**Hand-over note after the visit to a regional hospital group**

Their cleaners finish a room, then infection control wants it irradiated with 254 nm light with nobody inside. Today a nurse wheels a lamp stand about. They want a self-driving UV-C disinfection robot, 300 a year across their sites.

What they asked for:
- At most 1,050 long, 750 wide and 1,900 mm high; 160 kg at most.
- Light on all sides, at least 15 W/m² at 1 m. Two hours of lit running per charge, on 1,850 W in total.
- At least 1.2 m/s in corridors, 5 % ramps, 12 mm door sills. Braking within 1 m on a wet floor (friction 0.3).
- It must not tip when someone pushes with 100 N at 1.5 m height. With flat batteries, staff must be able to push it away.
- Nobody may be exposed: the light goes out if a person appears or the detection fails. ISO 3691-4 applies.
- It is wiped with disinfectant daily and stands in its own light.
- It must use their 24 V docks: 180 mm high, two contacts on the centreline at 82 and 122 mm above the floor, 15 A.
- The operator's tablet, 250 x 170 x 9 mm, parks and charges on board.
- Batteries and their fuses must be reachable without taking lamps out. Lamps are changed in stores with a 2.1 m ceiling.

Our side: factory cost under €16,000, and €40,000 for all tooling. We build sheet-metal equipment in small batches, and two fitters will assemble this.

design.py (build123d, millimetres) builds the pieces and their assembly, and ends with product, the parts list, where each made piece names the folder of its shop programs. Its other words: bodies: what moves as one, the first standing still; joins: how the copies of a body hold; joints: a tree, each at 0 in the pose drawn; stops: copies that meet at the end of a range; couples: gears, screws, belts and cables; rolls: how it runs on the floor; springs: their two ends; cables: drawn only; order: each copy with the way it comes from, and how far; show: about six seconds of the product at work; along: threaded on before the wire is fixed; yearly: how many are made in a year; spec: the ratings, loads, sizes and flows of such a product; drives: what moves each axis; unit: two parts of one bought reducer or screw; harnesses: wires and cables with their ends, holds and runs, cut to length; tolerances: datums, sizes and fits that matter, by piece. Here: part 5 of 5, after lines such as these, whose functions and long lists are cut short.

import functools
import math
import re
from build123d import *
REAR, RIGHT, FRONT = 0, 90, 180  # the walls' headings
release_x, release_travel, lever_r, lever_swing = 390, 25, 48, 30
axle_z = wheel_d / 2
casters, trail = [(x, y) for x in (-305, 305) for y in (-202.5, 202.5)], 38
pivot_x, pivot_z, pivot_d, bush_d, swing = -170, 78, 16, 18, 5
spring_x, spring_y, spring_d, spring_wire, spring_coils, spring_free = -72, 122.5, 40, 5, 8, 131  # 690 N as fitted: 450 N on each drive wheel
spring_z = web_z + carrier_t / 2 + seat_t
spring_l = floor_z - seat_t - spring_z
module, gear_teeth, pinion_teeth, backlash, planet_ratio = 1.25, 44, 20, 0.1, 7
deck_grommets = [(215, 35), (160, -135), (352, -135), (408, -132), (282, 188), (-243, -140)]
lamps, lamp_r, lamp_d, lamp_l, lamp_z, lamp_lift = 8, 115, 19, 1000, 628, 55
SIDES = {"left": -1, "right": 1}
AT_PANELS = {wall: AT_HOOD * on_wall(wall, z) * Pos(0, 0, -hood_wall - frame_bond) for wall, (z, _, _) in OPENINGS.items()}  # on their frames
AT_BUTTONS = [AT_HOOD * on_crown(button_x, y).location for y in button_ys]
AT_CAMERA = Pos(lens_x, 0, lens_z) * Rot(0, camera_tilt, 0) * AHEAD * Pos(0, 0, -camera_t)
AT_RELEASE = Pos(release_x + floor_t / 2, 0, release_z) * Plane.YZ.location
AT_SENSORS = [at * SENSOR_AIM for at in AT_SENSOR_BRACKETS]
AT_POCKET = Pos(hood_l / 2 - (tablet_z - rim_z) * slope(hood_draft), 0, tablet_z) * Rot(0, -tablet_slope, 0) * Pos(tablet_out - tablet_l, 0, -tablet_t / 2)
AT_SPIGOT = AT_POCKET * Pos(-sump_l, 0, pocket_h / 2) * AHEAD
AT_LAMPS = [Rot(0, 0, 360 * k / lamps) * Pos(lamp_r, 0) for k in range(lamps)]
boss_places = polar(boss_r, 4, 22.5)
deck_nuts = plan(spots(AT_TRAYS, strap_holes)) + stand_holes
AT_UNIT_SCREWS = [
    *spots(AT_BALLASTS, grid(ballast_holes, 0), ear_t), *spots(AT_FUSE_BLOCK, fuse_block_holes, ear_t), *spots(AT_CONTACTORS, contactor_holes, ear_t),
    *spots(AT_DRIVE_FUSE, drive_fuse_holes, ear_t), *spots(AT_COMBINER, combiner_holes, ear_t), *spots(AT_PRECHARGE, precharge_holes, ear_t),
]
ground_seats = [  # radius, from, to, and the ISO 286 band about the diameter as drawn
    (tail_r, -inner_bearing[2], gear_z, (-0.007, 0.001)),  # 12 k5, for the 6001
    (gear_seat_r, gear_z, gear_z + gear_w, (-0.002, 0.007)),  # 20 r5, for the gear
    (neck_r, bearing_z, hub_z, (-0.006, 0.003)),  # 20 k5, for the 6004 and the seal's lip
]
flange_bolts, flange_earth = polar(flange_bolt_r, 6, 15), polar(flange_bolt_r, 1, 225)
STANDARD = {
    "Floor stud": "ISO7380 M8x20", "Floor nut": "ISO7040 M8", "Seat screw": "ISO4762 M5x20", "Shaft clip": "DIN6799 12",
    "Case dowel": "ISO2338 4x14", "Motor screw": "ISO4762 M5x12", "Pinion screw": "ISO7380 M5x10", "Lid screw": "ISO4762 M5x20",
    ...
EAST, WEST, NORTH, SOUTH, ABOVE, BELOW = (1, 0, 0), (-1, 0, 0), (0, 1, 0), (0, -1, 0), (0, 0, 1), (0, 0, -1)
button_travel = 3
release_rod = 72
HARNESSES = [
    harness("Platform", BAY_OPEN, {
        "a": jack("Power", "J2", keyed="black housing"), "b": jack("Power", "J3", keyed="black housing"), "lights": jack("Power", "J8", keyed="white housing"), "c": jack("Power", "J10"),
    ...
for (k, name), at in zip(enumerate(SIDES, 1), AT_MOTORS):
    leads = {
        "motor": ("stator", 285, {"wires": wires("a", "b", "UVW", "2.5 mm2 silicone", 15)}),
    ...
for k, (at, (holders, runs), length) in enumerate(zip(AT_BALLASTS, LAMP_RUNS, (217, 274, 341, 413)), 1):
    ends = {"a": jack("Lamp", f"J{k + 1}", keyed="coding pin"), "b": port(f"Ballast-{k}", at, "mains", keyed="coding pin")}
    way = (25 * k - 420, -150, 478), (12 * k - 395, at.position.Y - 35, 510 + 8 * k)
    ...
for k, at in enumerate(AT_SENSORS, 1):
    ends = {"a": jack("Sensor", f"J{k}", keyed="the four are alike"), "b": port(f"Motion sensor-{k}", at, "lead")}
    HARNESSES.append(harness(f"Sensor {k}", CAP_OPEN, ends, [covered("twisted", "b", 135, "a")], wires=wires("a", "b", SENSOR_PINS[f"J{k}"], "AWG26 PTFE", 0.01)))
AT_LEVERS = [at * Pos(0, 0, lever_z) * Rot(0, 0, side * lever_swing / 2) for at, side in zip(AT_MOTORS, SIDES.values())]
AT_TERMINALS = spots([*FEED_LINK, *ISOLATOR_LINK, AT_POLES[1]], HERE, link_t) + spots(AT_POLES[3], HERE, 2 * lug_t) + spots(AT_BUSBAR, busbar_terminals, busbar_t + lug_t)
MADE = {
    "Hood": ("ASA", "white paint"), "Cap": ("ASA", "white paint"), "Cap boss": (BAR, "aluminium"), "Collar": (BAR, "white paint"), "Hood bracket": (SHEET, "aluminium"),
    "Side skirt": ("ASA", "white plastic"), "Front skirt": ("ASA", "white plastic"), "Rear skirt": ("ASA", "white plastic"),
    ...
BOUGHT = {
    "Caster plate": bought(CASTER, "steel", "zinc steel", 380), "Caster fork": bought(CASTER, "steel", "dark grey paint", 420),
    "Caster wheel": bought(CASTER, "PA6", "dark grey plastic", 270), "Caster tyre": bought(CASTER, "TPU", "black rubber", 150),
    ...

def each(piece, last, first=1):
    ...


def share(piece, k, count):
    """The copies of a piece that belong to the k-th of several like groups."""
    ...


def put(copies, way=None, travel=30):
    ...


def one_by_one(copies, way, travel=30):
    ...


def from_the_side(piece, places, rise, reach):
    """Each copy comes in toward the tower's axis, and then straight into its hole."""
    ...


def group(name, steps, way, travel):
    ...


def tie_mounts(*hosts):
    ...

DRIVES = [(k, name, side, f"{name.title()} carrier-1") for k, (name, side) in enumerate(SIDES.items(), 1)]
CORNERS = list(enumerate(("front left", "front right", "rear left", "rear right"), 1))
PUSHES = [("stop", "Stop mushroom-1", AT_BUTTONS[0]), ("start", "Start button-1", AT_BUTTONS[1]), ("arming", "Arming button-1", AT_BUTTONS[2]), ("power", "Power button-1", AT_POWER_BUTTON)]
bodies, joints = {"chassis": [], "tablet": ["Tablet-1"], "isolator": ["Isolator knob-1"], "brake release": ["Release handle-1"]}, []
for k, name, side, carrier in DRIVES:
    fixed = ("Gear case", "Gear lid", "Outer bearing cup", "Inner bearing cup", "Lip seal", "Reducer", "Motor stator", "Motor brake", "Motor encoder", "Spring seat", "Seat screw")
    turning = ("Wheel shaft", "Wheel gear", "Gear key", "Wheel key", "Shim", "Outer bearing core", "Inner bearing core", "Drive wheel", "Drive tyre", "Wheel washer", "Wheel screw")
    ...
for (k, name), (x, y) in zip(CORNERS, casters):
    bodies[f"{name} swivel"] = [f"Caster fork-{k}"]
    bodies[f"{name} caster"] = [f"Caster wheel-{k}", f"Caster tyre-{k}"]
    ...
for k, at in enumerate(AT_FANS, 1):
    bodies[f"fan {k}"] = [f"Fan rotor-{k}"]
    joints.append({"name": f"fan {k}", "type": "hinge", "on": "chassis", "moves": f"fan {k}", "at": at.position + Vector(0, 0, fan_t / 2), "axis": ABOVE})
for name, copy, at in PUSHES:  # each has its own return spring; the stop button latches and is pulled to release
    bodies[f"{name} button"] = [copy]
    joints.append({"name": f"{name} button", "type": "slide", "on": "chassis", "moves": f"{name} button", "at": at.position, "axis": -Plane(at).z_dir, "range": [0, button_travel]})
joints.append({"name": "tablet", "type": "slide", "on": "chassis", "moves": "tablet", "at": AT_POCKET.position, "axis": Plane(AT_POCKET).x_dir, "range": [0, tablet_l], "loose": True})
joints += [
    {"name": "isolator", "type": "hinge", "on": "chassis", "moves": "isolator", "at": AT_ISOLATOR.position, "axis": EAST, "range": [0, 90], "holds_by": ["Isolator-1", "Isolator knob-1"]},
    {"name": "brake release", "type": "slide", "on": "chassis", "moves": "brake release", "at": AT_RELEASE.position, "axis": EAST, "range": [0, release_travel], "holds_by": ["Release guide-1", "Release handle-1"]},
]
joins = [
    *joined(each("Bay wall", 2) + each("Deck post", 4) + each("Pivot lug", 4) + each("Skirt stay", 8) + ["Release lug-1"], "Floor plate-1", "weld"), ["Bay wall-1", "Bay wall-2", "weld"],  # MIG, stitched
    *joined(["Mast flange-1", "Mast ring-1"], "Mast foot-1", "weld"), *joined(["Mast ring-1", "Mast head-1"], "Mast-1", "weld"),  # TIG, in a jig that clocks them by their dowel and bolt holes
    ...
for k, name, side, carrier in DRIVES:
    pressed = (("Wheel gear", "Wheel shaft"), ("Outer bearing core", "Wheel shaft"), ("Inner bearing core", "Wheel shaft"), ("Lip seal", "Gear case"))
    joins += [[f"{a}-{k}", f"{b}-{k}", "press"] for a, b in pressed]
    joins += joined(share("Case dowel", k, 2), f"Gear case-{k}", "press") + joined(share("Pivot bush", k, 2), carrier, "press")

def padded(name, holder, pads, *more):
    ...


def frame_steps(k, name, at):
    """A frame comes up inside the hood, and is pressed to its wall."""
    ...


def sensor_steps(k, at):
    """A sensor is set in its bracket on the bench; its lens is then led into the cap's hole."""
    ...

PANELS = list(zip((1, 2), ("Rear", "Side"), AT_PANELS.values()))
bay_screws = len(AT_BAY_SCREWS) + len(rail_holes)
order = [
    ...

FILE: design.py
    put(each("Side LED tape", 2) + each("End LED tape", 2), ABOVE), put(each("Side diffuser", 2), ABOVE, 200),
    *({"put": [f"End diffuser-{k}"], "path": [(0, 0, 10), (out, 0, 0)]} for k, out in ((1, -80), (2, 80))), put(each("Ledge washer", 10), ABOVE), put(each("Ledge screw", 10), ABOVE),
    put("Bay hatch-2", EAST), put(share("Wall screw", 3, 4), EAST), put("Side hatch-1", SOUTH, 20), put(share("Wall screw", 4, 4), SOUTH, 15),
    # the deck, with what hangs under it
    *group("deck", [
        put("Deck-1"), put(each("Deck nut", len(deck_nuts)) + each("Pedestal nut", 8), BELOW),
        put(each("Deck grommet", len(deck_grommets)) + each("Insulator", 2) + ["Hose bush-1"], ABOVE), put(each("Insulator screw", 2), BELOW), *tie_mounts("Deck-1"),
        *group("camera", [put("Camera bracket-1"), put("Depth camera-1", Plane(AT_CAMERA).z_dir), put(each("Camera screw", 2), -Plane(AT_CAMERA).z_dir)], BELOW, 30),
        put("Socket bracket-1", BELOW), put(each("Bracket screw", 4), ABOVE), put("Charging socket-1", EAST), put(each("Socket screw", 2), EAST),
        put(["Fan-1", "Fan rotor-1"], BELOW), put("Fan guard-1", BELOW), put(each("Fan screw", 4), BELOW, 40),
        put(["Antenna-1", *each("Ballast standoff", 8)], ABOVE), put("Panel nut-2", BELOW), put("Deck seal-1", ABOVE),
    ], ABOVE, 120),
    put(each("Deck screw", 4), ABOVE),
    # pedestal and mast
    *group("tower foot", [
        put("Mast-1"), put("Mast ring-1", BELOW), put("Mast foot-1", BELOW), put("Mast flange-1", BELOW), put("Mast head-1", ABOVE), put(each("Plate dowel", 2), ABOVE),
        put("Outer pedestal-1", BELOW), put("Inner pedestal-1", BELOW, 160), *from_the_side("Mast bolt", flange_bolts, 40, 80), put(each("Mast nut", 6), BELOW),
        *tie_mounts("Inner pedestal-1", "Outer pedestal-1"),
    ], ABOVE, 60),
    put(each("Pedestal screw", 8), ABOVE),
    # the lamp module's electrics
    put(each("Ballast", 4) + each("Contactor", 2) + ["Fuse block-1", "Drive fuse-1", "Charge combiner-1", "Precharge resistor-1", "Busbar-1"], ABOVE, 160),
    put(each("Unit screw", bay_screws + len(AT_UNIT_SCREWS), bay_screws + 1), ABOVE),
    *group("stand", [put("Pocket stand-1"), put(["Isolator-1", "Isolator knob-1"], EAST, 80), put(each("Isolator screw", 4), EAST), *tie_mounts("Pocket stand-1")], ABOVE, 80),
    put(each("Strap screw", 6, 5), ABOVE), put(["Feed link-1", "Isolator link-1", "Contactor link-1"], ABOVE, 60),
    put("Precharge fuse-1", ABOVE), put(each("Terminal washer", len(AT_TERMINALS) + 1) + each("Toothed washer", 3), ABOVE), put(each("Earth washer", 3), ABOVE),
    put(each("Terminal screw", len(AT_TERMINALS)) + each("Insulator screw", 4, 3) + ["Precharge screw-1"], ABOVE), *one_by_one(each("Earth screw", 3), ABOVE),
    put(["Fan-2", "Fan rotor-2"], ABOVE), put("Fan guard-2", ABOVE), put(each("Fan screw", 8, 5), ABOVE, 40),
    put(each("Board standoff", 8, 5), ABOVE), put("Lamp board-1", ABOVE), put(each("Board screw", 8, 5), ABOVE),
    put(each("Battery tray", 2), ABOVE, 160), put(each("Tie rod", 4), ABOVE), *one_by_one(each("Battery pack", 4, 2), ABOVE, 220),
    *padded("first clamp", "Battery clamp-1", "Pack pad-5"), *padded("second clamp", "Battery clamp-2", "Pack pad-6"), put(each("Tie rod nut", 4), ABOVE),
    *padded("shelf", "Inverter shelf-1", each("Pack pad", 4, 3), put(each("Clinch nut", 4), BELOW)), put(each("Strap screw", 4), ABOVE),
    put("Inverter-1", ABOVE), put(each("Inverter screw", 4), ABOVE, 12),
    *group("lampholders", [
        put("Lower lamp plate-1"), put("Neck seal-1", ABOVE),
        *(step for k in range(1, lamps + 1) for step in group(f"ring {k}", [put(f"Sleeve ring-{k}"), put(f"Sleeve cushion-{k}", ABOVE), put(f"Ring seal-{k}", BELOW)], ABOVE, 30)),
        put(each("Lampholder standoff", 2 * lamps), BELOW), put(each("Lampholder", lamps), BELOW), put(each("Lampholder screw", 2 * lamps), BELOW),
    ], ABOVE, 1020),
    put(each("Lower plate screw", 4), ABOVE), put("Fuse cover-1", ABOVE, 20), put(each("Cover screw", 2), ABOVE),
    *group("pocket", [
        put("Tablet pocket-1"), *one_by_one(["Pocket guide-1", "Pocket roof-1", each("Pocket screw", 4, 3)], Plane(AT_POCKET).z_dir),
        put("Pocket cheek-1", SOUTH), put("Pocket cheek-2", NORTH), put("Drain spigot-1", Plane(AT_SPIGOT).z_dir),
        put(["Tablet charger-1", *each("Pocket nut", 2)], -Plane(AT_POCKET).z_dir), *tie_mounts("Tablet pocket-1"),
    ], ABOVE, 90),
    put(each("Pocket screw", 2), Plane(AT_POCKET).z_dir),
    {"group": "screen", "steps": [put("Screen slide-1"), put("Screen mesh-1", ABOVE)]}, {"put": ["@screen"], "path": [(0, 170, 0), (0, 0, 60)]}, put("Thumb screw-1", ABOVE),
    put("Bay hatch-1", WEST, 15), put(share("Wall screw", 2, 4), WEST),
    # the hood goes down over the mast
    *group("hood", [
        put("Hood-1"), *(step for panel in PANELS for step in frame_steps(*panel)), put("Collar-1", ABOVE), put(each("Collar screw", 4), BELOW), *tie_mounts("Hood-1"),
        *(step for k in range(1, 5) for step in group(f"hood bracket {k}", [put(f"Hood bracket-{k}"), put(f"Clinch nut-{k + 4}", ABOVE, 60)], BELOW, 200)),
        *(put([body, cap], Plane(at).z_dir, 50) for body, (_, cap, at) in zip(["Stop switch-1", *each("Button body", 2)], PUSHES)),
        *(put(f"Button nut-{k}", -Plane(at).z_dir, 50) for k, at in enumerate(AT_BUTTONS, 1)),
    ], ABOVE, 1400),
    put(each("Hood washer", 4), BELOW), put(each("Hood screw", 4), BELOW),
    # reflector, lamps and cap
    *(step for k in (1, 2) for step in group(f"reflector {k}", [put(f"Reflector-{k}"), put(share("Reflector nut", k, 2), BELOW)], ABOVE, 980)),
    put("Upper lamp plate-1", ABOVE, 40), put(each("Upper plate screw", 4) + each("Reflector screw", 4), ABOVE), *tie_mounts("Upper lamp plate-1"),
    *({"put": [f"Lamp-{k}", f"Quartz sleeve-{k}"], "path": [(0, 0, lamp_lift), at.position]} for k, at in enumerate(AT_LAMPS, 1)),
    *(step for k in range(1, lamps + 1) for step in group(f"vent ring {k}", [put(f"Vent ring-{k}"), put(f"Sleeve cushion-{lamps + k}", BELOW)], ABOVE, 55)),
    put(each("Ring keeper", lamps), ABOVE, 40), put(each("Lamp clip", lamps), ABOVE), put(each("Clip screw", 2 * lamps), ABOVE),
    put("Push guard-1", ABOVE, 200), put(each("Guard screw", 4), ABOVE),
    *group("cap", [
        put("Cap-1"), put(each("Cap boss", 4) + each("Bonding spacer", 4), BELOW, 120),
        *(step for k, at in enumerate(AT_SENSORS, 1) for step in sensor_steps(k, at)),
        put("Sensor board-1", BELOW, 120), put(each("Board screw", 12, 9), BELOW), put("Heat shield-1", BELOW, 60), put(each("Shield post", 4), BELOW),
    ], ABOVE, 120),
    *from_the_side("Cap screw", boss_places, -30, 450),
    # what is serviced goes in last, through the hood's two openings
    *group("drawer", [
        put("Pack drawer-1"), put(each("Drawer nut", 4), BELOW), put(each("Drawer nut", 6, 5), SOUTH, 10), put("Battery pack-1", ABOVE),
        *padded("first strap", "Battery strap-1", "Pack pad-1"), *padded("second strap", "Battery strap-2", "Pack pad-2"), put(each("Drawer screw", 4), ABOVE),
    ], NORTH, 540),
    {"put": ["Side hatch-2"], "path": [(0, 10, 0), (0, 0, 16), (0, 120, 0)]}, put(share("Wall screw", 5, 4) + each("Drawer screw", 6, 5), NORTH, 120),
    {"put": ["Fan filter-1"], "path": [(0, 0, 55), (0, 100, 0), (190, 0, 0)]},
    *one_by_one(["Side panel-1", each("Panel screw", 16, 9)], Plane(AT_PANELS[RIGHT]).z_dir),
    *group("rear panel", [put("Rear panel-1"), put("Pocket gasket-1", WEST)], Plane(AT_PANELS[REAR]).z_dir, 30), put(each("Panel screw", 8), Plane(AT_PANELS[REAR]).z_dir),
    put("Tablet-1", Plane(AT_POCKET).x_dir, 270),
]

wheel_speed = round(math.degrees(1250 / axle_z))  # 1.25 m/s
rated_torque, peak_torque = 9, 18  # 0.66 Nm at the motor, through 15.4:1 at 90 %

product = {
    "name": "UV-C disinfection robot",
    "yearly": 300,
    "pieces": {
        **{name: {"folder": name.lower().replace(" ", "_"), "material": material, "finish": finish} for name, (material, finish) in MADE.items()},
        **{name: {"bought": size} for name, size in STANDARD.items()},
        **BOUGHT,
    },
    "tolerances": {"Wheel shaft": {"features": [{"at": [-r, 0, (start + end) / 2], "size": list(band), "ra": 0.4} for r, start, end, band in ground_seats]}},
    "bodies": bodies,
    "joins": joins,
    "joints": joints,
    "stops": [{"joint": f"{name} carrier", "at": at, "between": [carrier, f"Buffer-{k + below}"]} for k, name, _, carrier in DRIVES for at, below in ((swing, 0), (-swing, 2))],
    "springs": [
        {"copy": f"Spring-{k}", "from": [f"{name} carrier", [spring_x, side * spring_y, spring_z]], "to": ["chassis", [spring_x, side * spring_y, spring_z + spring_l]]}
        for k, name, side, _ in DRIVES
    ],
    "couples": [couple for k, name, _, _ in DRIVES for couple in (
        {"follows": f"{name} pinion", "drive": f"{name} wheel", "ratio": -gear_teeth / pinion_teeth, "between": [f"Pinion-{k}", f"Wheel gear-{k}"]},
        {"follows": f"{name} rotor", "drive": f"{name} pinion", "ratio": planet_ratio, "between": [f"Motor rotor-{k}", f"Reducer output-{k}"], "unit": True},
        {"follows": f"{name} brake lever", "drive": "brake release", "ratio": lever_swing / release_travel, "cable": True},
    )],
    # The two release ropes. A lever's first 10 degrees are free, and its last 10 are overtravel; a carrier's travel takes up 6 of either.
    "cables": [
        {"d": 1.5, "finish": "stainless steel", "through": [[f"{name} brake lever", (at * Pos(0, -lever_r)).position, EAST], ["brake release", (AT_RELEASE * Pos(4 * side, 0, 4 - release_rod)).position, EAST]]}
        for (_, name, side, _), at in zip(DRIVES, AT_LEVERS)
    ],
    "drives": [{"joint": f"{name} wheel", "by": [f"Motor stator-{k}", f"Motor rotor-{k}"], "rated": rated_torque, "peak": peak_torque, "speed": wheel_speed, "brake": True} for k, name, _, _ in DRIVES],
    "rolls": {"along": WEST, "wheels": [[f"{name} wheel", f"Drive tyre-{k}"] for k, name, _, _ in DRIVES] + [[f"{name} caster", f"Caster tyre-{k}"] for k, name in CORNERS]},
    "harnesses": HARNESSES,
    "order": order,
    "show": [
        {"move": {"arming button": button_travel}, "seconds": 0.3}, {"move": {"arming button": 0, "start button": button_travel}, "seconds": 0.3},
        {"move": {"start button": 0}, "seconds": 0.2}, {"light": True, "seconds": 0.7},
        {"move": {"roll": 700, "fan 1": 1440, "fan 2": 1440}, "seconds": 2},
        {"move": {"roll": 550, **{f"{name} swivel": math.copysign(180, y) for (_, name), (_, y) in zip(CORNERS, casters)}}, "seconds": 0.8},
        {"move": {"roll": 0, "fan 1": 2880, "fan 2": 2880}, "seconds": 1.7},
    ],
    "spec": {"size": [930, 660, 1710], "grams": 140000, "volts": 24, "watts": 1850, "run_hours": 2, "loads": [{"joint": f"{name} wheel", "newton_metres": peak_torque} for name in SIDES]},
}
